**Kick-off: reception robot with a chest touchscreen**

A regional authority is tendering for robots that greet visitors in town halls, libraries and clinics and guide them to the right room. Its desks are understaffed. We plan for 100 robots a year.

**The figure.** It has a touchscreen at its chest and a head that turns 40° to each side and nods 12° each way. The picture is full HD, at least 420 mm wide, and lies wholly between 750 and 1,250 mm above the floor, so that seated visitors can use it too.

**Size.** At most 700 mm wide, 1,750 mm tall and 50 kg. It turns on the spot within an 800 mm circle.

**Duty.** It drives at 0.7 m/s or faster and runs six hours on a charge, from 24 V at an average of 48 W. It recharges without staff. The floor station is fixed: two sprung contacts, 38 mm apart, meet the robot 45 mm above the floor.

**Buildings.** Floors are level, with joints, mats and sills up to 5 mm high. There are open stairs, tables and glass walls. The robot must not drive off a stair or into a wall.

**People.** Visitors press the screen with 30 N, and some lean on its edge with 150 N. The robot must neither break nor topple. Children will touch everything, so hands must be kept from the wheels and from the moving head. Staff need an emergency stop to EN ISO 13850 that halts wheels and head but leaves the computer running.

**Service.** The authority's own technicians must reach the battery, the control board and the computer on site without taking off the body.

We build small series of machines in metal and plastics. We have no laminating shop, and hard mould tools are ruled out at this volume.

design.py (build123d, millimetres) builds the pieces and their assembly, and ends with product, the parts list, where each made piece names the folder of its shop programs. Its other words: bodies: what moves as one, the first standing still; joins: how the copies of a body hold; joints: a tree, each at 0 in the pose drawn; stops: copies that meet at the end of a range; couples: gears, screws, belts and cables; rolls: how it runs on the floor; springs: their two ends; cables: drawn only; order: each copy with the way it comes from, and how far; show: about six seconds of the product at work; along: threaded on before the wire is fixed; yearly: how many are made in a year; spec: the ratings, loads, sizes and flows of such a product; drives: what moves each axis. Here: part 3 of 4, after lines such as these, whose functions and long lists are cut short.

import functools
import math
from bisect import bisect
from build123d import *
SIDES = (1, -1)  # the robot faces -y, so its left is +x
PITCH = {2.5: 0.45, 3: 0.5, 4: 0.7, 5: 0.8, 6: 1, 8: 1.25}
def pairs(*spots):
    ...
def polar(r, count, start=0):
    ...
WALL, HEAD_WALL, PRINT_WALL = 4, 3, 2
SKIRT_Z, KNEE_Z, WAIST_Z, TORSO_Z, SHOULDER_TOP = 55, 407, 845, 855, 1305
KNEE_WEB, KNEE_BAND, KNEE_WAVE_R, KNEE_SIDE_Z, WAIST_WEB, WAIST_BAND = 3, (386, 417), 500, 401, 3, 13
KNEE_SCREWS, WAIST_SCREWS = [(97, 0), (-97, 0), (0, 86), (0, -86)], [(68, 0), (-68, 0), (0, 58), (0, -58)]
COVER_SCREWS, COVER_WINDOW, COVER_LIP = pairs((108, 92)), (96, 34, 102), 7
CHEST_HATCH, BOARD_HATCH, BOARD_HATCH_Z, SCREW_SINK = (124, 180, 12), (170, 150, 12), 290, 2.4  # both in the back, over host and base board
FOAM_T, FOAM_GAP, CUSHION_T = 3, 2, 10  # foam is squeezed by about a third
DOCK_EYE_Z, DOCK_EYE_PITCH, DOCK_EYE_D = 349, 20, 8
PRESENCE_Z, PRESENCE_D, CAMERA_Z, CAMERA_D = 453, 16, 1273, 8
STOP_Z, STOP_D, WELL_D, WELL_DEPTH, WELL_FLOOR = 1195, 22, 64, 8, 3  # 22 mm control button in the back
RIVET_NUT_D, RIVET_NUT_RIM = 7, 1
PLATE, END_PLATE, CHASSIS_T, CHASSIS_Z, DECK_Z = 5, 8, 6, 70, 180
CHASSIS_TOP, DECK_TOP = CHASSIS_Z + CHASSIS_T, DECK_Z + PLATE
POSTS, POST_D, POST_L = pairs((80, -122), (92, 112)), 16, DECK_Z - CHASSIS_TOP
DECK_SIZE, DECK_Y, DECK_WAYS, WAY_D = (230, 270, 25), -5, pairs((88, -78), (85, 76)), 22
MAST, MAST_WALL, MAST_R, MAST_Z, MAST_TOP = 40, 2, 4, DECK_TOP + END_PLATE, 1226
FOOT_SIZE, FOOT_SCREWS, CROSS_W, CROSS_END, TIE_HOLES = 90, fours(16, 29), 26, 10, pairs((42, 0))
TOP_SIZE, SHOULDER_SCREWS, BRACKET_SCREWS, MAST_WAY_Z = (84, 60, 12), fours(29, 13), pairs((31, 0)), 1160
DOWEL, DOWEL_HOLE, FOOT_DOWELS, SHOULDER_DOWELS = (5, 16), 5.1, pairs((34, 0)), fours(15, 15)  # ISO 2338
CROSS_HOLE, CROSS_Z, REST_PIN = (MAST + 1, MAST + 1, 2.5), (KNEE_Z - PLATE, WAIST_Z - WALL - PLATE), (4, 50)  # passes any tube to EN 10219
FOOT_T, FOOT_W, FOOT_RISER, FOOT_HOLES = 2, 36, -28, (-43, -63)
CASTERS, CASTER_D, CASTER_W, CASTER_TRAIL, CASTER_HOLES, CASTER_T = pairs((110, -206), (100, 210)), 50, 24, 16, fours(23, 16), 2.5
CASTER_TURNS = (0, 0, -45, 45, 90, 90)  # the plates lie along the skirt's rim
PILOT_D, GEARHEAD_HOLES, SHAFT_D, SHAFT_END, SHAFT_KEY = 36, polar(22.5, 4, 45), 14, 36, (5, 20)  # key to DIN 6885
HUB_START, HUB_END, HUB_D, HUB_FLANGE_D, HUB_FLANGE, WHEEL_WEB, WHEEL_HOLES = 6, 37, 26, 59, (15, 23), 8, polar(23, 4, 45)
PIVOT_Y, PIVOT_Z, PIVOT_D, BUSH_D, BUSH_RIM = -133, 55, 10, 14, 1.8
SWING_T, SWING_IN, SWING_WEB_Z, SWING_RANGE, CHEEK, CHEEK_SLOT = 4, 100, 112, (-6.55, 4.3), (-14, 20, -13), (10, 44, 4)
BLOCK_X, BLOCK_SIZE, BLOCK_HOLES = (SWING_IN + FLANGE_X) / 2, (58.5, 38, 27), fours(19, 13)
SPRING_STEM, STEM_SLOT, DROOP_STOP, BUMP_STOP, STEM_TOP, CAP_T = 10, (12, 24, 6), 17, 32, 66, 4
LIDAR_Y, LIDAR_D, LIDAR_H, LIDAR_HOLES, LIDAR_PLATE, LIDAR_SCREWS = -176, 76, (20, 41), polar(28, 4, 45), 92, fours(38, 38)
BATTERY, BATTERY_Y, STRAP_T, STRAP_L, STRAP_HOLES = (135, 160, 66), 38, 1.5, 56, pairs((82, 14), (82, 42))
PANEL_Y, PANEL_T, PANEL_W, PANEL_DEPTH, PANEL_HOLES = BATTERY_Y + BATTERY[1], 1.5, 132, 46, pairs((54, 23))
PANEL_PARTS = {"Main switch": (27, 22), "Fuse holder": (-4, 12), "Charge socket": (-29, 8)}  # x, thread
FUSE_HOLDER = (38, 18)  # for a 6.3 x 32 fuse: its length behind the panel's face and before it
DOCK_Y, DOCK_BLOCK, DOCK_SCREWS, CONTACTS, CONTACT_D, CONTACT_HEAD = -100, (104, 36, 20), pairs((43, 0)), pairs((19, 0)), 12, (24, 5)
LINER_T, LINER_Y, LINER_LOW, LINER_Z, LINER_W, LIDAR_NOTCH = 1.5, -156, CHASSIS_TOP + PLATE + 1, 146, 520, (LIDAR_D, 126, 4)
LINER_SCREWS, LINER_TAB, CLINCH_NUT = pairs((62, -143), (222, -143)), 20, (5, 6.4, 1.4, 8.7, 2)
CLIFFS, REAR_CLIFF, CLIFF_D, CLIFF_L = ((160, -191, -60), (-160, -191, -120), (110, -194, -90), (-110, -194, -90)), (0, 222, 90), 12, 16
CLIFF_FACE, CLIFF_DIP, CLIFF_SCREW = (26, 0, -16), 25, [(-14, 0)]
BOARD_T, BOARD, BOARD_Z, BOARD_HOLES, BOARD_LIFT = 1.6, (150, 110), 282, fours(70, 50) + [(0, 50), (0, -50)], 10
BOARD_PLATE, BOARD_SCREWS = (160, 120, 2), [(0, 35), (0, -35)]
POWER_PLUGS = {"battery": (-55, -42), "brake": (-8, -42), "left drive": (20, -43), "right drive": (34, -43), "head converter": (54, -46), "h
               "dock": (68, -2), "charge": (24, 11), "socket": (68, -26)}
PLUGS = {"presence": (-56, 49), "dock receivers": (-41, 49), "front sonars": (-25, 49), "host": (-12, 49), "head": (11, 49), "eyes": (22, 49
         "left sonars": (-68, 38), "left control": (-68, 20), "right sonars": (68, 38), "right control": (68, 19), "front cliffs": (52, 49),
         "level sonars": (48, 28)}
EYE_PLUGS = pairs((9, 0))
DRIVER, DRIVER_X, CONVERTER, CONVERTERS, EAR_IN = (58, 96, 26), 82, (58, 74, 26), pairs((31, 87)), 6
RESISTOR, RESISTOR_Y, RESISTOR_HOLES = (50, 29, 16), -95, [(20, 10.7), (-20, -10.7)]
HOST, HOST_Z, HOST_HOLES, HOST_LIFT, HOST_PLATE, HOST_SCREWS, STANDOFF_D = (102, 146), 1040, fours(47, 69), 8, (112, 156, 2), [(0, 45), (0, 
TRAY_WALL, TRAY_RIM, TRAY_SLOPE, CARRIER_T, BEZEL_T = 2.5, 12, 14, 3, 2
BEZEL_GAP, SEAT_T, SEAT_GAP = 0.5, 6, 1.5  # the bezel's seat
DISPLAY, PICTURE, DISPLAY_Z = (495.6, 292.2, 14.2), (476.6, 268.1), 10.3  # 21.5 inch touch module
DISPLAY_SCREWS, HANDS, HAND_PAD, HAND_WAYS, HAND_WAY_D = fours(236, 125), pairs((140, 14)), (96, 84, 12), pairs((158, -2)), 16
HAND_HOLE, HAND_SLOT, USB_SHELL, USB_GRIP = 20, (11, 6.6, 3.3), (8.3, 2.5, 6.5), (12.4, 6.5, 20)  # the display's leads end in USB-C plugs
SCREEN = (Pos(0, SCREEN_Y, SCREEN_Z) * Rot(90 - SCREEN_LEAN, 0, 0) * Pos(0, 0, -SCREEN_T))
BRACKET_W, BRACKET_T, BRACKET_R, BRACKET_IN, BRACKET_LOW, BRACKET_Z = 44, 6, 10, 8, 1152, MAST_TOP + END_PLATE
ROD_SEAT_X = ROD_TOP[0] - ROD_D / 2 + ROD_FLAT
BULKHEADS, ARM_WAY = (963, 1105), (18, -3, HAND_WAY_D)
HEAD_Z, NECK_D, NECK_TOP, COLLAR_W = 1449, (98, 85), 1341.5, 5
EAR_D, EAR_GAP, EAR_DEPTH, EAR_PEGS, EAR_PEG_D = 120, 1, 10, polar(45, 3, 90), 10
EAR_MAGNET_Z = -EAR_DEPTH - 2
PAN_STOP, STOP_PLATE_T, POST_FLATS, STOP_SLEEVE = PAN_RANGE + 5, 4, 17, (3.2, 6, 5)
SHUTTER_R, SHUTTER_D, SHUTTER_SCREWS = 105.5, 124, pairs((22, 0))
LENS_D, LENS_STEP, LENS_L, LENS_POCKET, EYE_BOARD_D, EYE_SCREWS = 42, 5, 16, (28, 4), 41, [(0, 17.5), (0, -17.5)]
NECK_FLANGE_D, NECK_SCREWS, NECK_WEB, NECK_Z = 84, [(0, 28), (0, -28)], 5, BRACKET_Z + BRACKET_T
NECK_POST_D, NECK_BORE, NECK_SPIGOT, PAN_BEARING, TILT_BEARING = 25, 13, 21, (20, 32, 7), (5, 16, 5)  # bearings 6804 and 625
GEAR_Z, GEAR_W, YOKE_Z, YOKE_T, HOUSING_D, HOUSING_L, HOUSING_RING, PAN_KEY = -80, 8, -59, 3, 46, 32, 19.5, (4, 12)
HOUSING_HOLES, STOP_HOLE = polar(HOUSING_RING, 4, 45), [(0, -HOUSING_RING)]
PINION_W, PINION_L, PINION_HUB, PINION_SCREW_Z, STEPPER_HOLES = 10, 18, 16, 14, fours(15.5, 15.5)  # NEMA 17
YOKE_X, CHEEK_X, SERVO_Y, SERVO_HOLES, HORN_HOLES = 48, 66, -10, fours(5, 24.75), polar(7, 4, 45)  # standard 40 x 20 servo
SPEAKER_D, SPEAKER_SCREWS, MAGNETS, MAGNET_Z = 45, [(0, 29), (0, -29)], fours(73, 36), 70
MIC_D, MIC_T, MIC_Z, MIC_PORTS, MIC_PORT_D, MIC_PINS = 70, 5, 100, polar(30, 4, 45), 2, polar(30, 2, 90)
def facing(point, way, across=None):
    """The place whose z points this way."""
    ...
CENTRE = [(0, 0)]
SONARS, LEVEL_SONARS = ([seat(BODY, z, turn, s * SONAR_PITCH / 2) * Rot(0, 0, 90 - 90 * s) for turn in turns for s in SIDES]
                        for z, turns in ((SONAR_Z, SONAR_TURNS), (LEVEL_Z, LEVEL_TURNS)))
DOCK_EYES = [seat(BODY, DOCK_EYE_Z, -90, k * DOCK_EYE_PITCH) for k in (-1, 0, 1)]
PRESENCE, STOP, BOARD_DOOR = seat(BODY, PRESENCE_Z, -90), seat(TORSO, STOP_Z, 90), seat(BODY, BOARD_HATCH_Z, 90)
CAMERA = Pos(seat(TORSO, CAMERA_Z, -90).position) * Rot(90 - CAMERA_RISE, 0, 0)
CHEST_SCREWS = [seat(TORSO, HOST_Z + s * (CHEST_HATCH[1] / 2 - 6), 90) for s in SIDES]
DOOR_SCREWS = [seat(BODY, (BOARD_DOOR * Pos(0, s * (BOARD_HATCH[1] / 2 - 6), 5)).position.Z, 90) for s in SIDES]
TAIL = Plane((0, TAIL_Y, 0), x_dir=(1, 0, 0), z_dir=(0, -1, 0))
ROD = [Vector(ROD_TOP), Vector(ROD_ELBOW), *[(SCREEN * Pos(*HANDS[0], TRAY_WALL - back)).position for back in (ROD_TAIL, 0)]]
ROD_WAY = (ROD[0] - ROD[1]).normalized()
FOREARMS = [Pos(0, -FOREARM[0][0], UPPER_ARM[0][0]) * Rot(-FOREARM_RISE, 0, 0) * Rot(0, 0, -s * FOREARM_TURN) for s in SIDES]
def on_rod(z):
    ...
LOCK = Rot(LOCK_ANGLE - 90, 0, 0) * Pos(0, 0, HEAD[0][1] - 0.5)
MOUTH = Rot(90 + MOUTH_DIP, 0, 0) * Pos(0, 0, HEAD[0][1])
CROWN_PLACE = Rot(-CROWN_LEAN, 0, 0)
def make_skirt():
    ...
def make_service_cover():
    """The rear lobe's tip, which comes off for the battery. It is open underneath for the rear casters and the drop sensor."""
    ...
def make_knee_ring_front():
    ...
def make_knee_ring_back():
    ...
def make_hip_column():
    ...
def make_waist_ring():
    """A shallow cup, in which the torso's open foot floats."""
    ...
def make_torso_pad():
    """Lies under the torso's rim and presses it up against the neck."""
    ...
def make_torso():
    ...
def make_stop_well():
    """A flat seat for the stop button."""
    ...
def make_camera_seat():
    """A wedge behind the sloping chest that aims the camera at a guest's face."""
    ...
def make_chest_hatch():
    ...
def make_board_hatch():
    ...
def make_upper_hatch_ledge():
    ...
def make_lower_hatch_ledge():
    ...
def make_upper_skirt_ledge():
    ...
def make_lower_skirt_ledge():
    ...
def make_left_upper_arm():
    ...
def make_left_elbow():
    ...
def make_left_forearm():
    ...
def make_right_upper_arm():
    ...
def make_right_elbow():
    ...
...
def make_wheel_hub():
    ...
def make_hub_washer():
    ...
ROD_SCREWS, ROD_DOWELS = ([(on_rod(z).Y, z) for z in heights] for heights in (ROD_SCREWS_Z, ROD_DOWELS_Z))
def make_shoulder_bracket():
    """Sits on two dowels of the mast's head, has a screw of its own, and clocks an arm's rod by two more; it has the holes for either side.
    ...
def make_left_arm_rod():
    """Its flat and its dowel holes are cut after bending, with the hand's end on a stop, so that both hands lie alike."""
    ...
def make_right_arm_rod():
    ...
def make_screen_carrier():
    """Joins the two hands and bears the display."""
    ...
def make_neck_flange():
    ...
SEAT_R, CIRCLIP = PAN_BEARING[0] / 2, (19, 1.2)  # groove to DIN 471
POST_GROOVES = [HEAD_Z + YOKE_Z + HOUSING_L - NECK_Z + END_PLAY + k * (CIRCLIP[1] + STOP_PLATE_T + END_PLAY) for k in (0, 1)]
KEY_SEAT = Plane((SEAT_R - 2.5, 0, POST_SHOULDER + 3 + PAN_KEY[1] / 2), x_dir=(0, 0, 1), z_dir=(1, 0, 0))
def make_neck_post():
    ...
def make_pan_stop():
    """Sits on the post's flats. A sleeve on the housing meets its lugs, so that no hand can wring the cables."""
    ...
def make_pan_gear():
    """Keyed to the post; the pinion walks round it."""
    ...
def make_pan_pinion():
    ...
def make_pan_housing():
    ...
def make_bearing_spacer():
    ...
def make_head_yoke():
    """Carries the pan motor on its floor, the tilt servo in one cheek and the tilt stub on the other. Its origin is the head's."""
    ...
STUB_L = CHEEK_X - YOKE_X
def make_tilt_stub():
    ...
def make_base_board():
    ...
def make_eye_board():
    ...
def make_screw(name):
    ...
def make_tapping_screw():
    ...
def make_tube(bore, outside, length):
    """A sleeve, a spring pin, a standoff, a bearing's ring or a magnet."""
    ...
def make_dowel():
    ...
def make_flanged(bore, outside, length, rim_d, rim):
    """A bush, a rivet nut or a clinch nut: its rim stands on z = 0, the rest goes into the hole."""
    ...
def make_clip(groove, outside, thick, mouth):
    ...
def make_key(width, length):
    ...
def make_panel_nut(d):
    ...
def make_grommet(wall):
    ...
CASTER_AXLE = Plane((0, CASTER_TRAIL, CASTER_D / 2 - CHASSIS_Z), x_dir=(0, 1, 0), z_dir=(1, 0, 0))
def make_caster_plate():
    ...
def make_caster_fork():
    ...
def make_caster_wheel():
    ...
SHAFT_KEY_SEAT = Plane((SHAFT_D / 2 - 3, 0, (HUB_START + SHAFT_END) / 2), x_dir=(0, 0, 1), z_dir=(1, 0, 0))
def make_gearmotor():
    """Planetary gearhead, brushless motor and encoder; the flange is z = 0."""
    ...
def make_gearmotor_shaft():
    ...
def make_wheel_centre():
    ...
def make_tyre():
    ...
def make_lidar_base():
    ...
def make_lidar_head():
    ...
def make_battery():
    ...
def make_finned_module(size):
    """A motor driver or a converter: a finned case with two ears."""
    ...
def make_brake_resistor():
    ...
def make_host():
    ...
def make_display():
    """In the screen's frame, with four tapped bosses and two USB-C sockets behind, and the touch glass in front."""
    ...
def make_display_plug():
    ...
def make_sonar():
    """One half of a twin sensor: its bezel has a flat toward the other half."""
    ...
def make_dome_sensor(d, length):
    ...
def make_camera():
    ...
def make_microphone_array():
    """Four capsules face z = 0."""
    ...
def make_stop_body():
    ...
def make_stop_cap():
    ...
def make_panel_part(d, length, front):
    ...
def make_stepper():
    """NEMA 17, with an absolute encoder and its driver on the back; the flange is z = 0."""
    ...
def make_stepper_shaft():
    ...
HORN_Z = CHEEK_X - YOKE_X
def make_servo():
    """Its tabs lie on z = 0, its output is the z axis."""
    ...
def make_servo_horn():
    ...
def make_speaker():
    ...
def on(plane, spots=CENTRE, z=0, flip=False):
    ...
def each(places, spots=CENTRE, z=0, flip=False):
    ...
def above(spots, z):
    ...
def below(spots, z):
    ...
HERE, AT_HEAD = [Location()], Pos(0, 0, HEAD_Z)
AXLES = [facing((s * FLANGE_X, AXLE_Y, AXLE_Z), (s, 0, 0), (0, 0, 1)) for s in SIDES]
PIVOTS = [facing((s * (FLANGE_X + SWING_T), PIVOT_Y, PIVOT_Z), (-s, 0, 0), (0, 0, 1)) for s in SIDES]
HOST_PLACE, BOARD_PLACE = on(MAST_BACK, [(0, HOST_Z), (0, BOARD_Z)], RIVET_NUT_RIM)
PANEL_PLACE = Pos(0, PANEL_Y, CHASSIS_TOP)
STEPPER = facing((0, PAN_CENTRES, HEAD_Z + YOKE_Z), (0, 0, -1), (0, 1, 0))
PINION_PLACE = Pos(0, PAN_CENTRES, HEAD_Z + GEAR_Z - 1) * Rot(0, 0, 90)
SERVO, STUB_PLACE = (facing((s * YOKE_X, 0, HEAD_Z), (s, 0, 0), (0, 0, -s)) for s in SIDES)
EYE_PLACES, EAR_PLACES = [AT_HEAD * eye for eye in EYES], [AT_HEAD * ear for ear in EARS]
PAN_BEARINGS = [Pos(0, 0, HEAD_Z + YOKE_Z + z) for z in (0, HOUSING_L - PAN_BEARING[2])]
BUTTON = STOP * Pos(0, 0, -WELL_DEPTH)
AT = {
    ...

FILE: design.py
    "Hatch screw": each(CHEST_SCREWS + DOOR_SCREWS, z=-SCREW_SINK),
    "Left upper arm": HERE, "Left elbow": HERE, "Left forearm": FOREARMS[:1], "Right upper arm": HERE, "Right elbow": HERE, "Right forearm": FOREARMS[1:],
    "Screen housing": [SCREEN], "Screen carrier": on(SCREEN, z=TRAY_WALL), "Display": [SCREEN], "Screen bezel": on(SCREEN, z=DISPLAY_Z + DISPLAY[2]),
    "Bezel seat": on(SCREEN, z=DISPLAY_Z + DISPLAY[2] - SEAT_T),
    "Hand screw": on(SCREEN, HANDS, TRAY_WALL + CARRIER_T), "Display screw": on(SCREEN, DISPLAY_SCREWS, flip=True), "Display plug": on(SCREEN, HAND_WAYS, DISPLAY_Z),
    "Left arm rod": HERE, "Right arm rod": HERE, "Shoulder bracket": [Pos(0, 0, BRACKET_Z) * Rot(0, 0, 90 - 90 * s) for s in SIDES],
    "Rod screw": [facing((s * (ROD_SEAT_X - BRACKET_T), y, z), (-s, 0, 0)) for s in SIDES for y, z in ROD_SCREWS],
    "Rod dowel": [facing((s * (ROD_SEAT_X - BRACKET_T), y, z), (s, 0, 0)) for s in SIDES for y, z in ROD_DOWELS],
    "Bracket screw": above(BRACKET_SCREWS, NECK_Z), "Dowel": above(FOOT_DOWELS, MAST_Z - DOWEL[1]) + above(SHOULDER_DOWELS, MAST_TOP + 0.5),
    "Chassis plate": above(CENTRE, CHASSIS_Z), "Deck post": above(POSTS, CHASSIS_TOP), "Deck": above(CENTRE, DECK_Z),
    "Post screw": below(POSTS, CHASSIS_Z) + above(POSTS, DECK_TOP),
    "Skirt foot": FOOT_PLACES, "Skirt foot screw": below(FOOT_BRACKET_SCREWS, CHASSIS_Z - FOOT_T),
    "Skirt screw": below(spots_of(FOOT_PLACES), SKIRT_Z - RIVET_NUT_RIM - FOOT_T), "Cover screw": on(TAIL, COVER_SCREWS, -RIVET_NUT_RIM - 4, True),
    "Rivet nut": below(spots_of(FOOT_PLACES), SKIRT_Z) + on(TAIL, COVER_SCREWS, flip=True) + on(MAST_BACK, MAST_NUTS),
    "Knee screw": above(KNEE_SCREWS, KNEE_Z + KNEE_WEB), "Waist screw": above(WAIST_SCREWS, WAIST_Z + WAIST_WEB),
    "Mast foot": above(CENTRE, DECK_TOP), "Mast": above(CENTRE, MAST_Z), "Knee plate": above(CENTRE, CROSS_Z[0]),
    "Waist plate": above(CENTRE, CROSS_Z[1]), "Mast head": above(CENTRE, MAST_TOP), "Mast screw": below(FOOT_SCREWS, DECK_Z),
    "Rest pin": on(Plane.YZ, MAST_PINS, -REST_PIN[1] / 2), "Mast grommet": on(MAST_BACK, [(0, MAST_WAY_Z)]), "Deck grommet": above(DECK_WAYS, DECK_TOP),
    "Caster plate": CASTER_PLATES, "Caster fork": CASTER_PLACES, "Caster wheel": [p * CASTER_AXLE.location for p in CASTER_PLACES],
    "Caster screw": each(CASTER_PLATES, CASTER_HOLES, -CASTER_T, True),
    "Cliff holder": CLIFF_PLACES, "Cliff sensor": [place * CLIFF_AIM for place in CLIFF_PLACES], "Cliff screw": each(CLIFF_PLACES, CLIFF_SCREW, -3, True),
    "Slot liner": HERE, "Liner screw": above(LINER_SCREWS, CHASSIS_TOP + LINER_T), "Cliff nut": each(FRONT_CLIFFS, CLIFF_SCREW, LINER_T),
    "Left swing arm": [Pos(0, PIVOT_Y, PIVOT_Z)], "Right swing arm": [Pos(0, PIVOT_Y, PIVOT_Z)],
    "Pivot block": below(pairs((BLOCK_X, PIVOT_Y)), CHASSIS_Z), "Block screw": above(BLOCK_SCREWS, CHASSIS_TOP),
    "Pivot bush": [facing((s * BLOCK_X + end * BLOCK_SIZE[0] / 2, PIVOT_Y, PIVOT_Z), (end, 0, 0)) for s in SIDES for end in SIDES],
    "Pivot pin": PIVOTS, "Pivot clip": each(PIVOTS, z=PIN_GRIP + 0.05),
    "Spring post": above(SPRINGS, CHASSIS_TOP), "Spring post screw": below(SPRINGS, CHASSIS_Z), "Wheel spring": above(SPRINGS, SWING_WEB_Z + SWING_T),
    "Spring cap": below(SPRINGS, SPRING_TOP), "Spring cap screw": above(SPRINGS, SPRING_TOP + CAP_T),
    "Gearmotor": AXLES, "Gearmotor shaft": AXLES, "Gearmotor screw": each(AXLES, GEARHEAD_HOLES, SWING_T),
    "Wheel key": [axle * SHAFT_KEY_SEAT.location for axle in AXLES], "Wheel hub": AXLES, "Hub washer": each(AXLES, z=HUB_END),
    "Hub screw": each(AXLES, z=HUB_END + PLATE), "Wheel centre": AXLES, "Tyre": AXLES, "Wheel screw": each(AXLES, WHEEL_HOLES, HUB_FLANGE[1] + WHEEL_WEB),
    "Lidar plate": above([(0, LIDAR_Y)], CHASSIS_TOP), "Lidar base": above([(0, LIDAR_Y)], CHASSIS_TOP + PLATE), "Lidar head": above([(0, LIDAR_Y)], CHASSIS_TOP + PLATE),
    "Lidar screw": below(moved(LIDAR_HOLES, (0, LIDAR_Y)), CHASSIS_TOP), "Lidar plate screw": above(moved(LIDAR_SCREWS, (0, LIDAR_Y)), CHASSIS_TOP + PLATE),
    "Battery": above([(0, BATTERY_Y)], CHASSIS_TOP), "Battery strap": above([(0, BATTERY_Y)], CHASSIS_TOP),
    "Battery pad": above([(0, BATTERY_Y + STRAP_L / 2)], CHASSIS_TOP + BATTERY[2] + FOAM_GAP - FOAM_T), "Strap screw": above(moved(STRAP_HOLES, (0, BATTERY_Y)), CHASSIS_TOP + STRAP_T),
    "Service panel": [PANEL_PLACE], "Panel screw": on(PANEL_PLACE, PANEL_HOLES, PANEL_T),
    **{name: on(PANEL_PLACE * PANEL_FACE.location, [(x, 0)]) for name, (x, d) in PANEL_PARTS.items()},
    **{name + " nut": on(PANEL_PLACE * PANEL_FACE.location, [(x, 0)], -PANEL_T, True) for name, (x, d) in PANEL_PARTS.items()},
    "Dock block": above([(0, DOCK_Y)], CHASSIS_Z - DOCK_BLOCK[2]), "Dock contact": above(moved(CONTACTS, (0, DOCK_Y)), CHASSIS_Z - DOCK_BLOCK[2]),
    "Contact screw": above(moved(CONTACTS, (0, DOCK_Y)), CHASSIS_Z + CONTACT_PROUD), "Dock screw": below(moved(DOCK_SCREWS, (0, DOCK_Y)), CHASSIS_Z - DOCK_BLOCK[2] + DOCK_BORE[1]),
    "Board plate": [BOARD_PLACE], "Board standoff": on(BOARD_PLACE, BOARD_HOLES), "Board plate screw": on(BOARD_PLACE, BOARD_SCREWS, BOARD_PLATE[2]),
    "Base board": on(BOARD_PLACE, z=BOARD_LIFT), "Board screw": on(BOARD_PLACE, BOARD_HOLES, BOARD_LIFT + BOARD_T),
    "Motor driver": above(pairs((DRIVER_X, 0)), DECK_TOP), "Converter": above(CONVERTERS, DECK_TOP), "Driver screw": above(DRIVER_SCREWS, DECK_TOP + 3),
    "Brake resistor": above([(0, RESISTOR_Y)], DECK_TOP), "Resistor screw": above(RESISTOR_SCREWS, DECK_TOP + 2),
    "Host plate": [HOST_PLACE], "Host standoff": on(HOST_PLACE, HOST_HOLES), "Host plate screw": on(HOST_PLACE, HOST_SCREWS, HOST_PLATE[2]),
    "Host computer": on(HOST_PLACE, z=HOST_LIFT), "Host screw": on(HOST_PLACE, HOST_HOLES, HOST_LIFT + BOARD_T),

    "Sonar": SONARS + LEVEL_SONARS, "Dock receiver": DOCK_EYES, "Presence sensor": [PRESENCE], "Camera": [CAMERA], "Camera seat": [CAMERA],
    "Stop well": [STOP], "Stop button": [BUTTON], "Stop button cap": [BUTTON], "Stop button nut": on(BUTTON, z=-WELL_FLOOR, flip=True),
    "Neck flange": above(CENTRE, NECK_Z), "Neck post": above(CENTRE, NECK_Z), "Shoulder screw": above(SHOULDER_SCREWS, NECK_Z + PLATE),
    "Neck": above(CENTRE, SHOULDER_TOP), "Neck collar": above(CENTRE, NECK_TOP - CUSHION_T), "Neck screw": above(NECK_SCREWS, SHOULDER_TOP + NECK_WEB),
    "Pan key": [Pos(0, 0, NECK_Z) * KEY_SEAT.location], "Pan gear": on(AT_HEAD, z=GEAR_Z), "Pan circlip": [Pos(0, 0, NECK_Z + z) for z in POST_GROOVES],
    "Pan stop": above(CENTRE, NECK_Z + POST_GROOVES[0] + CIRCLIP[1]), "Stop sleeve": on(AT_HEAD, STOP_HOLE, YOKE_Z + HOUSING_L),
    "Sleeve screw": on(AT_HEAD, STOP_HOLE, YOKE_Z + HOUSING_L + STOP_SLEEVE[2]), "Neck shutter": [AT_HEAD], "Shutter screw": on(AT_HEAD, SHUTTER_SCREWS, GEAR_Z - PRINT_WALL, True),
    "Pan bearing inner": PAN_BEARINGS, "Pan bearing outer": PAN_BEARINGS, "Bearing spacer": on(AT_HEAD, z=YOKE_Z + PAN_BEARING[2]),
    "Pan housing": on(AT_HEAD, z=YOKE_Z), "Head yoke": [AT_HEAD],
    "Housing screw": on(AT_HEAD, HOUSING_HOLES, YOKE_Z - YOKE_T, True), "Pan motor": [STEPPER], "Pan motor shaft": [STEPPER],
    "Pan motor screw": on(STEPPER, STEPPER_HOLES, YOKE_T), "Pan pinion": [PINION_PLACE],
    "Pinion screw": [PINION_PLACE * facing((PINION_HUB / 2, 0, PINION_SCREW_Z), (1, 0, 0))],
    "Tilt servo": [SERVO], "Tilt servo horn": [SERVO], "Servo screw": on(SERVO, moved(SERVO_HOLES, (0, SERVO_Y)), 3), "Horn screw": on(SERVO, HORN_HOLES, HORN_Z + 4),
    "Tilt stub": [STUB_PLACE], "Stub screw": on(STUB_PLACE, z=-YOKE_T, flip=True), "Tilt axle screw": on(STUB_PLACE, z=STUB_L + TILT_BEARING[2]),
    "Tilt bearing inner": on(STUB_PLACE, z=STUB_L), "Tilt bearing outer": on(STUB_PLACE, z=STUB_L),
    "Head shell": [AT_HEAD], "Mouth insert": [AT_HEAD * MOUTH], "Left ear pod": EAR_PLACES[:1], "Right ear pod": EAR_PLACES[1:],
    "Crown": [AT_HEAD * CROWN_PLACE], "Crown seat": [AT_HEAD * Rot(0, 0, 90 - 90 * s) for s in SIDES], "Crown catch": [AT_HEAD], "Crown screw": [AT_HEAD * LOCK],
    "Magnet": on(AT_HEAD, MAGNETS, MAGNET_Z - 3) + on(AT_HEAD, MAGNETS, MAGNET_Z),
    "Ear magnet": each(EAR_PLACES, EAR_PEGS, EAR_MAGNET_Z - 3) + each(EAR_PLACES, EAR_PEGS, EAR_MAGNET_Z),
    "Ear disc": EAR_PLACES, "Speaker": each(EAR_PLACES, z=-EAR_DEPTH), "Speaker screw": each(EAR_PLACES, SPEAKER_SCREWS, 1.5 - EAR_DEPTH),
    "Eye lens": EYE_PLACES, "Pupil": each(EYE_PLACES, z=LENS_FRONT[-1][1]), "Eye board": each(EYE_PLACES, z=-LENS_L - BOARD_T),
    "Eye screw": each(EYE_PLACES, EYE_SCREWS, -LENS_L - BOARD_T, True), "Microphone array": on(AT_HEAD, z=MIC_Z),
}
SCREWS = {
    "Hand screw": "ISO7380 M6x16", "Display screw": "ISO7380 M4x12", "Rod screw": "ISO4762 M6x20", "Post screw": "ISO4762 M8x20",
    "Skirt foot screw": "ISO7380 M5x8", "Skirt screw": "ISO7380 M5x12", "Cover screw": "ISO4762 M5x12", "Knee screw": "ISO7380 M5x8",
    "Waist screw": "ISO7380 M5x12", "Mast screw": "ISO4762 M6x12", "Caster screw": "ISO7380 M5x8", "Block screw": "ISO4762 M5x16",
    "Spring post screw": "ISO4762 M6x16", "Spring cap screw": "ISO4762 M6x35", "Gearmotor screw": "ISO4762 M5x12", "Hub screw": "ISO7380 M6x20",
    "Wheel screw": "ISO4762 M5x16", "Lidar screw": "ISO10642 M3x10", "Lidar plate screw": "ISO7380 M5x12", "Strap screw": "ISO7380 M5x8",
    "Panel screw": "ISO7380 M5x8", "Contact screw": "ISO4762 M5x12", "Dock screw": "ISO4762 M5x20", "Board screw": "ISO4762 M3x6",
    "Driver screw": "ISO7380 M4x8", "Host plate screw": "ISO7380 M5x12", "Host screw": "ISO4762 M3x6", "Shoulder screw": "ISO4762 M6x20",
    "Neck screw": "ISO4762 M4x70", "Housing screw": "ISO4762 M3x8", "Pan motor screw": "ISO4762 M3x6", "Pinion screw": "ISO4026 M3x6",
    "Servo screw": "ISO4762 M3x6", "Horn screw": "ISO4762 M3x8", "Stub screw": "ISO4762 M5x10", "Tilt axle screw": "ISO4762 M5x12",
    "Eye screw": "ISO4762 M2.5x8", "Sleeve screw": "ISO4762 M3x12", "Bracket screw": "ISO10642 M6x12", "Cliff screw": "ISO7380 M5x8",
    "Board plate screw": "ISO7380 M5x12", "Resistor screw": "ISO4762 M3x6", "Liner screw": "ISO7380 M5x8",
}


def copies(name, piece=None):
    piece = make_screw(SCREWS[name]) if piece is None else piece
    return [place * piece for place in AT[name]]


# ---- Lists for the product

def named(piece, *numbers):
    return [f"{piece}-{k}" for k in numbers or range(1, len(AT[piece]) + 1)]


def share(side, parts, *pieces):
    """The copies of these pieces that belong to one of several like places."""
    return [name for piece in pieces for name in named(piece)[side * len(AT[piece]) // parts:(side + 1) * len(AT[piece]) // parts]]


def axis_of(name):
    piece, number = name.rsplit("-", 1)
    return Plane(AT[piece][int(number) - 1]).z_dir


def put(names, way=(0, 0, 1), travel=60):
    return [{"put": [names] if isinstance(names, str) else names, "from": list(Vector(way)), "travel": travel}]


def led(names, *moves):
    return [{"put": [names] if isinstance(names, str) else names, "path": [list(Vector(move)) for move in moves]}]


def along_axis(names, travel=30):
    """Each copy comes in from its own +z side, or from its -z side if travel is negative; parallel ones go in one step."""
    ways = {}
    for name in names:
        ways.setdefault(tuple(round(v, 4) + 0.0 for v in axis_of(name) * math.copysign(1, travel)), []).append(name)
    return [step for way, some in ways.items() for step in put(some, way, abs(travel))]


def screwed(*pieces, side=0, parts=1):
    return [step for piece in pieces for step in along_axis(share(side, parts, piece), float(SCREWS[piece].split("x")[1]) + 4)]


def group(name, *steps):
    return [{"group": name, "steps": [step for some in steps for step in some]}]


def drive_module(i, side):
    out, one = (SIDES[i], 0, 0), lambda *pieces: share(i, 2, *pieces)
    return [*group(f"{side} pivot", put(one("Pivot block")), along_axis(one("Pivot bush"))),
            *put(f"@{side} pivot", (0, 0, -1)), *screwed("Block screw", side=i, parts=2), *put(one("Spring post")), *screwed("Spring post screw", side=i, parts=2),
            *group(f"{side} gearmotor", put(f"{side.title()} swing arm-1"), put(one("Gearmotor", "Gearmotor shaft"), (-SIDES[i], 0, 0), 110), screwed("Gearmotor screw", side=i, parts=2),
                   put(one("Wheel key")), put(one("Wheel hub"), out), put(one("Hub washer"), out), screwed("Hub screw", side=i, parts=2),
                   put(one("Wheel centre", "Tyre"), out), screwed("Wheel screw", side=i, parts=2)),
            *put(f"@{side} gearmotor", travel=180), *put(one("Pivot pin"), out, 90), *put(one("Pivot clip"), (0, 0, -1), 40),
            *put(one("Wheel spring")), *put(one("Spring cap")), *screwed("Spring cap screw", side=i, parts=2)]


def caster(i):
    """Where the plate is turned, the screws over the fork come in from ahead and behind, and the fork swivels aside for the key."""
    unit, screws = share(i, len(CASTER_PLACES), "Caster plate", "Caster fork", "Caster wheel"), share(i, len(CASTER_PLACES), "Caster screw")
    if i >= len(CASTERS):
        return [*put(unit, (0, 0, -1)), *[step for k, s in enumerate(SIDES) for step in led(screws[k::2], (0, 0, -12), (0, s * 150, 0))]]
    over = led(screws.pop(1 if CASTER_TURNS[i] < 0 else 0), (0, 0, -12), (0, 150, 0)) if CASTER_TURNS[i] else []
    return [*put(unit, (0, 0, -1)), *over, *along_axis(screws, 12)]


def cliff(i):
    holder, sensor = share(i, len(CLIFF_PLACES), "Cliff holder", "Cliff sensor")
    return [*group(f"cliff {i + 1}", put(holder), along_axis([sensor])), *put(f"@cliff {i + 1}", (0, 0, -1), 80), *screwed("Cliff screw", side=i, parts=len(CLIFF_PLACES))]


def ledges(kind, screws):
    """Each goes in through the opening and is drawn up against the wall."""
    return [step for s, end, screw in zip(SIDES, ("Upper", "Lower"), map(Plane, screws))
            for step in led(f"{end} {kind} ledge-1", screw.z_dir * -10, screw.y_dir * -45 * s, screw.z_dir * 80)]


def mounted(name, unit):
    """A plate on the mast's back, and the board that stands on it."""
    return [*group(f"{name} plate", put(f"{name} plate-1"), along_axis(named(f"{name} standoff"), -20)), *put(f"@{name} plate", (0, 1, 0)),
            *screwed(f"{name} plate screw"), *put(f"{unit}-1", (0, 1, 0)), *screwed(f"{name} screw")]


def arm(i, side):
    flip = lambda v: Vector(SIDES[i] * v.X, v.Y, v.Z)
    forward, last = (ROD[2] - ROD[1]).normalized(), (ROD[3] - ROD[2]).normalized()
    return [*group(f"{side} arm", put(f"{side} arm rod-1"), put(f"{side} upper arm-1", flip(ROD_WAY), 280),
                   group(f"{side} bracket", put(f"Shoulder bracket-{i + 1}"), along_axis(share(i, 2, "Rod dowel"))), put(f"@{side} bracket", (-SIDES[i], 0, 0), 60),
                   screwed("Rod screw", side=i, parts=2), led(f"{side} forearm-1", flip(last * 13), flip(forward * 180)), put(f"{side} elbow-1", (0, 0.45, -0.89), 110)),
            *led(f"@{side} arm", (0, 0, 9), (SIDES[i] * 200, 0, 0)), *screwed("Bracket screw", side=i, parts=2)]


def eye(i):
    one = lambda piece: share(i, 2, piece)
    return [*group(f"eye {i + 1}", put(one("Eye lens")), along_axis(one("Pupil")), along_axis(one("Eye board"), -20), screwed("Eye screw", side=i, parts=2)),
            *put(f"@eye {i + 1}", axis_of(one("Eye lens")[0]), 40)]


def ear(i):
    disc, magnets = f"Ear disc-{i + 1}", share(i + 2, 4, "Ear magnet")
    return [*along_axis(share(i, 4, "Ear magnet")), *group(f"ear {i + 1}", put(disc), along_axis(magnets, -20)), *put(f"@ear {i + 1}", axis_of(disc), 30)]


def thread(d, low, high, male=False, pitch=None, spots=CENTRE):
    return [{"male": male, "d": d, "pitch": pitch or PITCH[d], "from": [x, y, high], "to": [x, y, low]} for x, y in spots]


def made(name, material, finish, **more):
    return {name: {"folder": name.lower().replace(" ", "_"), "material": material, "finish": finish, **more}}


def all_made(material, finish, *names):
    return {key: value for name in names for key, value in made(name, material, finish).items()}


def bought(name, what, finish, grams, material="ABS", **more):
    return {name: {"bought": what, "finish": finish, "material": material, "grams": grams, **more}}


def joined(kind, piece, *others):
    """Each copy of a piece with the other copy of the same turn."""
    names = named(piece)
    return [[name, others[k * len(others) // len(names)], kind] for k, name in enumerate(names)]


def hinge(name, parent, at, axis, **more):
    return {"name": name, "type": "hinge", "on": parent, "moves": name, "at": list(at), "axis": list(axis), **more}


def cable(d, finish, *corners, body="chassis"):
    """A cable round corners, each bend as wide as there is room for; a name among them says that the rest lie on that body."""
    spots, through = [], []
    for corner in corners:
        if isinstance(corner, str):
            body = corner
        else:
            spots.append((body, Vector(corner)))
    legs = [b[1] - a[1] for a, b in zip(spots, spots[1:])]
    turns = [0, *(math.tan(math.radians(a.get_angle(b)) / 2) + 1e-3 for a, b in zip(legs, legs[1:])), 0]
    radii = [min(leg.length / (a + b + 1e-9), 12 * d) for leg, a, b in zip(legs, turns, turns[1:])]
    for k, (body, point) in enumerate(spots):
        reach = turns[k] * min(radii[max(k - 1, 0):k + 1])
        for leg, side in [*((leg, -1) for leg in legs[k - 1:k]), *((leg, 1) for leg in legs[k:k + 1])]:
            spot = point + leg.normalized() * side * reach
            if not through or (spot - Vector(through[-1][1])).length > 1.5:
                through.append([body, [round(v, 1) for v in spot], [round(v, 3) for v in leg.normalized()]])
    return {"d": d, "finish": finish, "through": through}


def twin(*corners, body="chassis"):
    """A red and a black core side by side."""
    return [cable(1.5, finish, *(c if isinstance(c, str) else Vector(c) + Vector(s, s, s) * 0.6 for c in corners), body=body) for s, finish in zip(SIDES, (RED, DARK))]


def behind(place, *depths, spot=(0, 0)):
    return [(place * Pos(*spot, -depth)).position for depth in depths]


def plug(name, run=42, aside=0):
    """Into a socket of the base board, from the hatch's side."""
    x, y = (PLUGS | POWER_PLUGS)[name]
    return behind(BOARD_PLACE, -BOARD_LIFT - run, -BOARD_LIFT - 8, spot=(x + aside, y))


def over_board(name, x, aside=0):
    """From the front over the base board's top edge, and down to a socket."""
    mouth = plug(name, aside=aside)
    return [(x, -30, 372), (x, mouth[0].Y, 372), *mouth]


def round_board(name, x, aside=0):
    """From the front round the base board's side to a socket."""
    mouth = plug(name, aside=aside)
    return [(x, 0, mouth[0].Z), (x, mouth[0].Y, mouth[0].Z), *mouth]


def cliff_lead(k):
    """From a front drop sensor up through its holder and the deck; the four share one plug, so that none can change places."""
    (x, y, heading), s, way_y, aside = CLIFFS[k], SIDES[k % 2], (-79, -73)[k // 2], 3 * k - 4.5
    corner, over_roof = CLIFF_FACE[0] / math.cos(math.radians(CLIFF_DIP)), LINER_Z + 17
    return [*behind(AT["Cliff sensor"][k], CLIFF_L, corner), (x, y, over_roof), (s * 104, way_y - 14, over_roof), (s * 84, way_y, over_roof), (s * 84, way_y, 230),
            *over_board("front cliffs", -58 - aside, aside)]


def riser(x, y):
    """Beside the mast, between the arms of the knee and waist plates."""
    return [(x, y, 385), (x, y, 885)]


def host_socket(x, y, run):
    return [(HOST_PLACE * Pos(x, y + reach, HOST_LIFT + 5)).position for reach in (run, 0)]


def neck_way(k, side=0):
    """One of six places in the bundle that goes through the grommet, from below or from a side, and up the neck post, with a loop above it for pan and tilt."""
    x, y = (polar(4, 5, 90) + CENTRE)[k]
    start = [(side, 8, 945), (side, 8, 1120), (side, 44 + y, MAST_WAY_Z + y)] if side else [(x, 44 + y, MAST_WAY_Z - 25)]
    return [*start, (x, 44 + y, MAST_WAY_Z + y), (x, y, MAST_WAY_Z + y), (x, y, HEAD_Z - 45), "head pan", (x, y, HEAD_Z + 30)]


def arm_way(s):
    """From the host through the shoulder, beside the rod and through the hand to the display's plug."""
    beside, hand = Vector(ARM_WAY[0], ARM_WAY[1], 0), behind(SCREEN, 24, USB_GRIP[2] - DISPLAY_Z, spot=HAND_WAYS[0])
    way = [*host_socket(-32, 47, 40)[::-1], (110, 5, 1214), (163, -13, 1216), (173, -36, 1195), on_rod(1150) + beside, on_rod(902) + beside, (189, -88, 925), *hand]
    return [(s * x, y, z) for x, y, z in map(tuple, way)]


def converter_end(i, x, way):
    """Into the rear (1) or front (-1) end of the host's or the head's converter."""
    middle = Vector(*CONVERTERS[i], DECK_TOP + 15) + Vector(SIDES[i] * x, 0)
    return [middle + Vector(0, way * (CONVERTER[1] / 2 - 2 * EAR_IN + run)) for run in (30 if way > 0 else 60, 0)]


def panel_part(name, y, z):
    return Vector(PANEL_PARTS[name][0], PANEL_Y + PANEL_DEPTH + y, COVER_WINDOW[2] + z)


def at_head(*points):
    return [Vector(p) + Vector(0, 0, HEAD_Z) for p in points]


RED, DARK, GREY = "red rubber", "black rubber", "grey rubber"
BATTERY_BACK, DRIVER_END = BATTERY_Y + BATTERY[1], DRIVER[1] / 2 - 2 * EAR_IN
EYE_LEADS = [[behind(eye, LENS_L + 24, LENS_L + BOARD_T, spot=spot) for spot in EYE_PLUGS] for eye in EYE_PLACES]

if __name__ == "__main__":
    assembly = Compound(children=[
        *copies("Skirt", make_skirt()),  # Skirt
        *copies("Service cover", make_service_cover()),  # Service cover
        *copies("Knee ring front", make_knee_ring_front()),  # Knee ring front
        *copies("Knee ring back", make_knee_ring_back()),  # Knee ring back
        *copies("Hip column", make_hip_column()),  # Hip column
        *copies("Waist ring", make_waist_ring()),  # Waist ring
        *copies("Torso", make_torso()),  # Torso
        *copies("Torso pad", make_torso_pad()),  # Torso pad
        *copies("Chest hatch", make_chest_hatch()),  # Chest hatch
        *copies("Upper hatch ledge", make_upper_hatch_ledge()),  # Upper hatch ledge
        *copies("Lower hatch ledge", make_lower_hatch_ledge()),  # Lower hatch ledge
        *copies("Board hatch", make_board_hatch()),  # Board hatch
        *copies("Upper skirt ledge", make_upper_skirt_ledge()),  # Upper skirt ledge
        *copies("Lower skirt ledge", make_lower_skirt_ledge()),  # Lower skirt ledge
        *copies("Hatch screw", make_tapping_screw()),  # Hatch screw
        *copies("Left upper arm", make_left_upper_arm()),  # Left upper arm
        *copies("Left elbow", make_left_elbow()),  # Left elbow
        *copies("Left forearm", make_left_forearm()),  # Left forearm
        *copies("Right upper arm", make_right_upper_arm()),  # Right upper arm
        *copies("Right elbow", make_right_elbow()),  # Right elbow
        *copies("Right forearm", make_right_forearm()),  # Right forearm
        *copies("Screen housing", make_screen_housing()),  # Screen housing
        *copies("Screen carrier", make_screen_carrier()),  # Screen carrier
        *copies("Display", make_display()),  # Display
        *copies("Screen bezel", make_screen_bezel()),  # Screen bezel
        *copies("Bezel seat", make_bezel_seat()),  # Bezel seat
        *copies("Hand screw"),  # Hand screw
        *copies("Display screw"),  # Display screw
        *copies("Display plug", make_display_plug()),  # Display plug
        *copies("Left arm rod", make_left_arm_rod()),  # Left arm rod
        *copies("Right arm rod", make_right_arm_rod()),  # Right arm rod
        *copies("Shoulder bracket", make_shoulder_bracket()),  # Shoulder bracket
        *copies("Rod screw"),  # Rod screw
        *copies("Rod dowel", make_dowel()),  # Rod dowel
        *copies("Bracket screw"),  # Bracket screw
        *copies("Dowel", make_dowel()),  # Dowel
        *copies("Chassis plate", make_chassis_plate()),  # Chassis plate
        *copies("Deck post", make_deck_post()),  # Deck post
        *copies("Deck", make_deck()),  # Deck
        *copies("Post screw"),  # Post screw
        *copies("Skirt foot", make_skirt_foot()),  # Skirt foot
        *copies("Skirt foot screw"),  # Skirt foot screw
        *copies("Skirt screw"),  # Skirt screw
        *copies("Cover screw"),  # Cover screw
        *copies("Rivet nut", make_flanged(5, RIVET_NUT_D, 11, 10, RIVET_NUT_RIM)),  # Rivet nut
        *copies("Knee screw"),  # Knee screw
        *copies("Waist screw"),  # Waist screw
        *copies("Mast foot", make_mast_foot()),  # Mast foot
        *copies("Mast", make_mast()),  # Mast
        *copies("Knee plate", make_knee_plate()),  # Knee plate
        *copies("Waist plate", make_waist_plate()),  # Waist plate
        *copies("Mast head", make_mast_head()),  # Mast head
        *copies("Mast screw"),  # Mast screw
        *copies("Rest pin", make_tube(2.4, *REST_PIN)),  # Rest pin
        *copies("Mast grommet", make_grommet(MAST_WALL)),  # Mast grommet
        *copies("Deck grommet", make_grommet(PLATE)),  # Deck grommet
        *copies("Caster plate", make_caster_plate()),  # Caster plate
        *copies("Caster fork", make_caster_fork()),  # Caster fork
        *copies("Caster wheel", make_caster_wheel()),  # Caster wheel
        *copies("Caster screw"),  # Caster screw
        *copies("Cliff holder", make_cliff_holder()),  # Cliff holder
        *copies("Cliff sensor", make_dome_sensor(CLIFF_D, CLIFF_L)),  # Cliff sensor
        *copies("Cliff screw"),  # Cliff screw
        *copies("Cliff nut", make_flanged(*CLINCH_NUT)),  # Cliff nut
        *copies("Slot liner", make_slot_liner()),  # Slot liner
        *copies("Liner screw"),  # Liner screw
        *copies("Left swing arm", make_left_swing_arm()),  # Left swing arm
        *copies("Right swing arm", make_right_swing_arm()),  # Right swing arm
        *copies("Pivot block", make_pivot_block()),  # Pivot block
        *copies("Block screw"),  # Block screw
        *copies("Pivot bush", make_flanged(PIVOT_D, BUSH_D + 0.03, 12, 18, BUSH_RIM)),  # Pivot bush
        *copies("Pivot pin", make_pivot_pin()),  # Pivot pin
        *copies("Pivot clip", make_clip(*CLIP, 6.5)),  # Pivot clip
        *copies("Spring post", make_spring_post()),  # Spring post
        *copies("Spring post screw"),  # Spring post screw
        *copies("Wheel spring", make_wheel_spring()),  # Wheel spring
        *copies("Spring cap", make_spring_cap()),  # Spring cap
        *copies("Spring cap screw"),  # Spring cap screw
        *copies("Gearmotor", make_gearmotor()),  # Gearmotor
        *copies("Gearmotor shaft", make_gearmotor_shaft()),  # Gearmotor shaft
        *copies("Gearmotor screw"),  # Gearmotor screw
        *copies("Wheel key", make_key(*SHAFT_KEY)),  # Wheel key
        *copies("Wheel hub", make_wheel_hub()),  # Wheel hub
        *copies("Hub washer", make_hub_washer()),  # Hub washer
        *copies("Hub screw"),  # Hub screw
        *copies("Wheel centre", make_wheel_centre()),  # Wheel centre
        *copies("Tyre", make_tyre()),  # Tyre
        *copies("Wheel screw"),  # Wheel screw
        *copies("Lidar plate", make_lidar_plate()),  # Lidar plate
        *copies("Lidar base", make_lidar_base()),  # Lidar base
        *copies("Lidar head", make_lidar_head()),  # Lidar head
        *copies("Lidar screw"),  # Lidar screw
        *copies("Lidar plate screw"),  # Lidar plate screw
        *copies("Battery", make_battery()),  # Battery
        *copies("Battery strap", make_battery_strap()),  # Battery strap
        *copies("Battery pad", make_battery_pad()),  # Battery pad
        *copies("Strap screw"),  # Strap screw
        *copies("Service panel", make_service_panel()),  # Service panel
        *copies("Panel screw"),  # Panel screw
        *copies("Main switch", make_panel_part(PANEL_PARTS["Main switch"][1], 30, 2.5)),  # Main switch
        *copies("Fuse holder", make_panel_part(PANEL_PARTS["Fuse holder"][1], *FUSE_HOLDER)),  # Fuse holder
        *copies("Charge socket", make_panel_part(PANEL_PARTS["Charge socket"][1], 14, 2.5)),  # Charge socket
        *copies("Main switch nut", make_panel_nut(PANEL_PARTS["Main switch"][1])),  # Main switch nut
        *copies("Fuse holder nut", make_panel_nut(PANEL_PARTS["Fuse holder"][1])),  # Fuse holder nut
        *copies("Charge socket nut", make_panel_nut(PANEL_PARTS["Charge socket"][1])),  # Charge socket nut
        *copies("Dock block", make_dock_block()),  # Dock block
        *copies("Dock contact", make_dock_contact()),  # Dock contact
        *copies("Contact screw"),  # Contact screw
        *copies("Dock screw"),  # Dock screw
        *copies("Board plate", make_board_plate()),  # Board plate
        *copies("Board plate screw"),  # Board plate screw
        *copies("Board standoff", make_tube(3, STANDOFF_D, BOARD_LIFT)),  # Board standoff
        *copies("Base board", make_base_board()),  # Base board
        *copies("Board screw"),  # Board screw
        *copies("Motor driver", make_finned_module(DRIVER)),  # Motor driver
        *copies("Converter", make_finned_module(CONVERTER)),  # Converter
        *copies("Driver screw"),  # Driver screw
        *copies("Brake resistor", make_brake_resistor()),  # Brake resistor
        *copies("Resistor screw"),  # Resistor screw
        *copies("Host plate", make_host_plate()),  # Host plate
        *copies("Host standoff", make_tube(3, STANDOFF_D, HOST_LIFT)),  # Host standoff
        *copies("Host plate screw"),  # Host plate screw
        *copies("Host computer", make_host()),  # Host computer
        *copies("Host screw"),  # Host screw
        *copies("Sonar", make_sonar()),  # Sonar
        *copies("Dock receiver", make_dome_sensor(DOCK_EYE_D, 14)),  # Dock receiver
        *copies("Presence sensor", make_dome_sensor(PRESENCE_D, 16)),  # Presence sensor
        *copies("Camera", make_camera()),  # Camera
        *copies("Camera seat", make_camera_seat()),  # Camera seat
        *copies("Stop well", make_stop_well()),  # Stop well
        *copies("Stop button", make_stop_body()),  # Stop button
        *copies("Stop button cap", make_stop_cap()),  # Stop button cap
        *copies("Stop button nut", make_panel_nut(STOP_D)),  # Stop button nut
        *copies("Neck flange", make_neck_flange()),  # Neck flange
        *copies("Neck post", make_neck_post()),  # Neck post
        *copies("Shoulder screw"),  # Shoulder screw
        *copies("Neck", make_neck()),  # Neck
        *copies("Neck collar", make_neck_collar()),  # Neck collar
        *copies("Neck screw"),  # Neck screw
        *copies("Pan key", make_key(*PAN_KEY)),  # Pan key
        *copies("Pan gear", make_pan_gear()),  # Pan gear
        *copies("Pan circlip", make_clip(CIRCLIP[0], 23.8, CIRCLIP[1], 4)),  # Pan circlip
        *copies("Pan stop", make_pan_stop()),  # Pan stop
        *copies("Stop sleeve", make_tube(*STOP_SLEEVE)),  # Stop sleeve
        *copies("Sleeve screw"),  # Sleeve screw
        *copies("Neck shutter", make_neck_shutter()),  # Neck shutter
        *copies("Shutter screw", make_tapping_screw()),  # Shutter screw
        *copies("Pan bearing inner", make_tube(PAN_BEARING[0], 23.8, PAN_BEARING[2])),  # Pan bearing inner
        *copies("Pan bearing outer", make_tube(24.3, *PAN_BEARING[1:])),  # Pan bearing outer
        *copies("Bearing spacer", make_bearing_spacer()),  # Bearing spacer
        *copies("Pan housing", make_pan_housing()),  # Pan housing
        *copies("Head yoke", make_head_yoke()),  # Head yoke
        *copies("Housing screw"),  # Housing screw
        *copies("Pan motor", make_stepper()),  # Pan motor
        *copies("Pan motor shaft", make_stepper_shaft()),  # Pan motor shaft
        *copies("Pan motor screw"),  # Pan motor screw
        *copies("Pan pinion", make_pan_pinion()),  # Pan pinion
        *copies("Pinion screw"),  # Pinion screw
        *copies("Tilt servo", make_servo()),  # Tilt servo
        *copies("Tilt servo horn", make_servo_horn()),  # Tilt servo horn
        *copies("Servo screw"),  # Servo screw
        *copies("Horn screw"),  # Horn screw
        *copies("Tilt stub", make_tilt_stub()),  # Tilt stub
        *copies("Stub screw"),  # Stub screw
        *copies("Tilt axle screw"),  # Tilt axle screw
        *copies("Tilt bearing inner", make_tube(TILT_BEARING[0], 8.5, TILT_BEARING[2])),  # Tilt bearing inner
        *copies("Tilt bearing outer", make_tube(9.1, *TILT_BEARING[1:])),  # Tilt bearing outer
        *copies("Head shell", make_head_shell()),  # Head shell
        *copies("Mouth insert", make_mouth_insert()),  # Mouth insert
        *copies("Left ear pod", make_left_ear_pod()),  # Left ear pod
        *copies("Right ear pod", make_right_ear_pod()),  # Right ear pod
        *copies("Crown", make_crown()),  # Crown
        *copies("Crown seat", make_crown_seat()),  # Crown seat
        *copies("Crown catch", make_crown_catch()),  # Crown catch
        *copies("Crown screw", make_tapping_screw()),  # Crown screw
        *copies("Magnet", make_tube(0, 6, 3)),  # Magnet
        *copies("Ear magnet", make_tube(0, 6, 3)),  # Ear magnet
        *copies("Ear disc", make_ear_disc()),  # Ear disc
        *copies("Speaker", make_speaker()),  # Speaker
        *copies("Speaker screw", make_tapping_screw()),  # Speaker screw
        *copies("Eye lens", make_eye_lens()),  # Eye lens
        *copies("Pupil", make_pupil()),  # Pupil
        *copies("Eye board", make_eye_board()),  # Eye board
        *copies("Eye screw"),  # Eye screw
        *copies("Microphone array", make_microphone_array()),  # Microphone array
    ])

STEEL, FREE_STEEL, ALUMINIUM, WHITE, SILVER, BLACK = "mild steel S235", "free-cutting steel 11SMnPb30", "aluminium 6061-T6", "white paint", "#aab4bc paint", "black paint"
STRONG_STEEL, TAPPING = "structural steel S355", "TAPPING 2.9x9.5"
GEARMOTOR = "brushless motor 24 V 60 W 3000 rpm with a 28:1 gearhead, Hall sensors and encoder"
PAN_MOTOR = "stepper motor NEMA 17 12 V 0.45 Nm with absolute encoder and bus driver"
TILT_SERVO = "bus servo 12 V, 2 Nm rated, 6 Nm stall, 40 x 20, with disc horn"
CASTER, WHEEL, LIDAR = "plate swivel castor 50 mm, 40 kg", "drive wheel 150 x 40, rubber tyre on an aluminium centre", "lidar 25 m, 5 V 2 W, spun by its own brushless motor"
STOP_BUTTON = "emergency stop button 22 mm, latching, normally closed, 24 V 10 A"
NAMES, SWIVELS = ("left", "right"), range(1, len(CASTER_PLACES) + 1)

product = {
    "name": "Reception robot with chest touchscreen",
    "yearly": 100,
    "pieces": {
        **made("Skirt", "PA6", WHITE, inside=BLACK), **all_made("PA6", WHITE, "Hip column", "Head shell"), **made("Torso", "PA6", SILVER),
        **all_made("PA12", WHITE, "Service cover", "Waist ring", "Left upper arm", "Right upper arm", "Left forearm", "Right forearm", "Ear disc", "Board hatch", "Left ear pod", "Right ear pod"),
        **all_made("PA12", BLACK, "Mouth insert", "Neck shutter", "Cliff holder"),
        **all_made("PA12", "white plastic", "Crown seat", "Crown catch", "Upper hatch ledge", "Lower hatch ledge", "Upper skirt ledge", "Lower skirt ledge", "Camera seat"),
        **all_made("PA12", SILVER, "Knee ring front", "Knee ring back", "Left elbow", "Right elbow", "Neck", "Crown", "Chest hatch", "Stop well"),

        **made("Screen housing", "ABS", "white plastic"), **made("Screen bezel", "acrylic", "black plastic"),
        **made("Eye lens", "acrylic", "#cdbfff plastic"), **made("Pupil", "acrylic", "#3412c8 plastic"),
        **all_made(STEEL, BLACK, "Chassis plate", "Deck", "Left swing arm", "Right swing arm", "Mast", "Mast foot", "Knee plate", "Waist plate", "Mast head"),
        **all_made("steel DC01", BLACK, "Battery strap", "Service panel"), **made("Skirt foot", STRONG_STEEL, BLACK),
        **all_made(STRONG_STEEL, "zinc steel", "Screen carrier", "Shoulder bracket", "Pan stop"),
        **all_made(STEEL, "zinc steel", "Left arm rod", "Right arm rod", "Neck flange", "Neck post", "Hub washer"),
        **all_made(FREE_STEEL, "zinc steel", "Deck post", "Spring post", "Spring cap"), **made("Pivot pin", "stainless steel 303", "stainless steel"),
        **made("Wheel spring", "stainless steel 304", "stainless steel"), **made("Pan pinion", "brass C360", "brass"), **made("Pan gear", "acetal (POM)", "white plastic"),
        **all_made(ALUMINIUM, "aluminium", "Pivot block", "Wheel hub", "Pan housing", "Bearing spacer", "Tilt stub"), **made("Lidar plate", "aluminium 5052-H32", BLACK),
        **all_made("aluminium 5052-H32", "aluminium", "Host plate", "Board plate", "Head yoke"), **all_made("foam", "black rubber", "Battery pad", "Torso pad"),
        **made("Neck collar", "foam", "#aab4bc rubber"),
        **made("Dock block", "acetal (POM)", "black plastic"), **made("Dock contact", "brass C360", "nickel"),
        **all_made("FR4", "green plastic", "Base board", "Eye board"), **made("Slot liner", "steel DC01", BLACK), **made("Bezel seat", "ABS", "white plastic"),
        **{name: {"bought": what} for name, what in SCREWS.items()},
        **{name: {"bought": TAPPING} for name in ("Speaker screw", "Crown screw", "Hatch screw", "Shutter screw")},
        "Pivot clip": {"bought": "DIN6799 8"}, **{name: {"bought": "ISO2338 5x16"} for name in ("Dowel", "Rod dowel")},
        **{name: {"bought": "MAGNET 6x3"} for name in ("Magnet", "Ear magnet")},
        **bought("Stop sleeve", "steel spacer 3.2 x 6 x 5", "zinc steel", 0.8, STEEL), **bought("Rest pin", "spring pin ISO 8752 4 x 50", "blackened steel", 3, "spring steel"),
        "Board standoff": {"bought": f"STANDOFF M3x{BOARD_LIFT}"}, "Host standoff": {"bought": f"STANDOFF M3x{HOST_LIFT}"},
        "Pan bearing inner": {"bought": "BEARING 6804"}, "Pan bearing outer": {"bought": "BEARING 6804"},
        "Tilt bearing inner": {"bought": "BEARING 625"}, "Tilt bearing outer": {"bought": "BEARING 625"},
        **bought("Rivet nut", "flat-head rivet nut M5, grip 0.5 to 5 mm", "zinc steel", 2, STEEL, threads=thread(5, -11, RIVET_NUT_RIM)),
        **bought("Cliff nut", "self-clinching nut M5 for 1.5 mm sheet", "zinc steel", 0.8, STEEL, threads=thread(5, -CLINCH_NUT[2], CLINCH_NUT[4])),
        **bought("Pivot bush", "flanged sintered bronze bush 10 x 14 x 12", "bronze", 9, "sintered bronze"),
        **bought("Wheel key", "parallel key DIN 6885 A 5 x 5 x 20", "steel", 4, "steel C45"), **bought("Pan key", "parallel key DIN 6885 A 4 x 4 x 12", "steel", 1.4, "steel C45"),
        **bought("Pan circlip", "circlip DIN 471 20 x 1.2", "blackened steel", 1.3, "spring steel", flexible=True),
        **bought("Mast grommet", "rubber grommet for a 22 mm hole in 2 mm sheet", "black rubber", 2, "rubber"),
        **bought("Deck grommet", "rubber grommet for a 22 mm hole in 5 mm plate", "black rubber", 2.5, "rubber"),
        **bought("Caster plate", CASTER, "blackened steel", 60, STEEL), **bought("Caster fork", CASTER, "blackened steel", 50, STEEL), **bought("Caster wheel", CASTER, "dark grey plastic", 40, "PA6"),
        **bought("Gearmotor", GEARMOTOR, "dark grey paint", 1400, STEEL, threads=thread(5, -11, 0, spots=GEARHEAD_HOLES)),
        **bought("Gearmotor shaft", GEARMOTOR, "steel", 90, "steel C45", threads=thread(6, SHAFT_END - 16, SHAFT_END)),
        **bought("Wheel centre", WHEEL, "dark grey paint", 285, ALUMINIUM), **bought("Tyre", WHEEL, "black rubber", 310, "rubber NR"),
        **bought("Lidar base", LIDAR, "black plastic", 120, threads=thread(3, 7, 0, spots=LIDAR_HOLES)), **bought("Lidar head", LIDAR, "black plastic", 70),
        **bought("Battery", "lithium-ion battery pack 24 V 20 Ah, 28 cells 21700, 7 in series and 4 in parallel, in a hard case, with protection board, thermistor and a fused charge lead", "#1f4fa8 plastic", 2400),
        **bought("Main switch", "latching push switch 22 mm, 24 V 30 A", "stainless steel", 30, "stainless steel 303", threads=thread(22, -9, 0, True, 1)),
        **bought("Fuse holder", "panel fuse holder 30 A with a 25 A fuse, 6.3 x 32", "black plastic", 12, "PA6 V0", threads=thread(12, -9, 0, True, 1)),
        **bought("Charge socket", "DC socket 5.5 x 2.1, 30 V 3 A", "nickel", 4, "brass C360", threads=thread(8, -9, 0, True, 1)),
        **{key: value for name, d in [*((name, d) for name, (x, d) in PANEL_PARTS.items()), ("Stop button", STOP_D)]
           for key, value in bought(name + " nut", f"panel nut M{d} x 1", "nickel", d / 7, "brass C360", threads=thread(d, 0, 2.5, pitch=1)).items()},
        **bought("Motor driver", "brushless motor driver 24 V 8 A", "#2b2f36 paint", 180, ALUMINIUM), **bought("Converter", "DC-DC converter 24 V to 12 V 8 A", "aluminium", 140, ALUMINIUM),
        **bought("Brake resistor", "aluminium-housed resistor 0.68 ohm 50 W", "aluminium", 30, ALUMINIUM),
        **bought("Host computer", "Android host board 12 V 8 W with USB-C video, USB, wireless and a stereo amplifier", "#14643c plastic", 170, "FR4"),
        **bought("Display", "touch display module 21.5 inch 1920 x 1080, 12 V 18 W", "#1468d8 plastic", 2700, "glass", threads=thread(4, TRAY_WALL + CARRIER_T, DISPLAY_Z + 4, spots=DISPLAY_SCREWS)[::-1]),
        **bought("Display plug", "moulded USB-C plug of a display lead", "black plastic", 4),
        **bought("Cliff sensor", "time-of-flight drop sensor 5 V, 3 deg beam, 1 m range, 100 readings a second, in a flanged holder", "black plastic", 4),
        **bought("Sonar", "waterproof ultrasonic sensor 40 kHz 5 V, 50 deg beam, 0.25 to 3 m range, in a flanged sleeve", "black plastic", 9),
        **bought("Dock receiver", "infrared receiver 38 kHz 5 V in a flanged holder", "black plastic", 2),
        **bought("Presence sensor", "passive infrared presence sensor 5 V in a flanged holder", "grey plastic", 5),
        **bought("Camera", "USB camera module 2 megapixel 5 V", "black plastic", 6), **bought("Microphone array", "USB four-microphone array 5 V", "black plastic", 18),
        **bought("Speaker", "speaker 45 mm 4 ohm 5 W", "black plastic", 55),
        **bought("Stop button", STOP_BUTTON, "yellow plastic", 28, threads=thread(STOP_D, -18, 0, True, 1)), **bought("Stop button cap", STOP_BUTTON, "red plastic", 8),
        **bought("Pan motor", PAN_MOTOR, "dark grey paint", 290, STEEL, threads=thread(3, -4.5, 0, spots=STEPPER_HOLES)), **bought("Pan motor shaft", PAN_MOTOR, "steel", 7, "steel C45"),
        **bought("Tilt servo", TILT_SERVO, "black plastic", 68), **bought("Tilt servo horn", TILT_SERVO, "aluminium", 6, ALUMINIUM, threads=thread(3, HORN_Z - 4, HORN_Z, spots=HORN_HOLES)),
    },
    "bodies": {
        "chassis": ["Chassis plate-1"],
        **{f"{side} swing": [f"{side.title()} swing arm-1", *share(i, 2, "Gearmotor", "Gearmotor screw", "Pivot pin", "Pivot clip")] for i, side in enumerate(NAMES)},
        **{f"{side} wheel": share(i, 2, "Gearmotor shaft", "Wheel key", "Wheel hub", "Hub washer", "Hub screw", "Wheel centre", "Tyre", "Wheel screw") for i, side in enumerate(NAMES)},
        **{f"swivel {k}": [f"Caster fork-{k}"] for k in SWIVELS}, **{f"caster {k}": [f"Caster wheel-{k}"] for k in SWIVELS},
        "lidar": ["Lidar head-1"],
        "head pan": share(0, 1, "Head yoke", "Pan housing", "Pan bearing outer", "Housing screw", "Pan motor", "Pan motor screw", "Tilt servo", "Servo screw",
                          "Tilt stub", "Stub screw", "Tilt axle screw", "Tilt bearing inner", "Stop sleeve", "Sleeve screw"),
        "pan pinion": share(0, 1, "Pan motor shaft", "Pan pinion", "Pinion screw"),
        "head tilt": share(0, 1, "Head shell", "Mouth insert", "Left ear pod", "Right ear pod", "Crown", "Crown seat", "Crown catch", "Crown screw", "Magnet", "Tilt servo horn", "Horn screw",
                           "Tilt bearing outer", "Ear disc", "Ear magnet", "Speaker", "Speaker screw", "Eye lens", "Pupil", "Eye board", "Eye screw", "Microphone array"),
    },
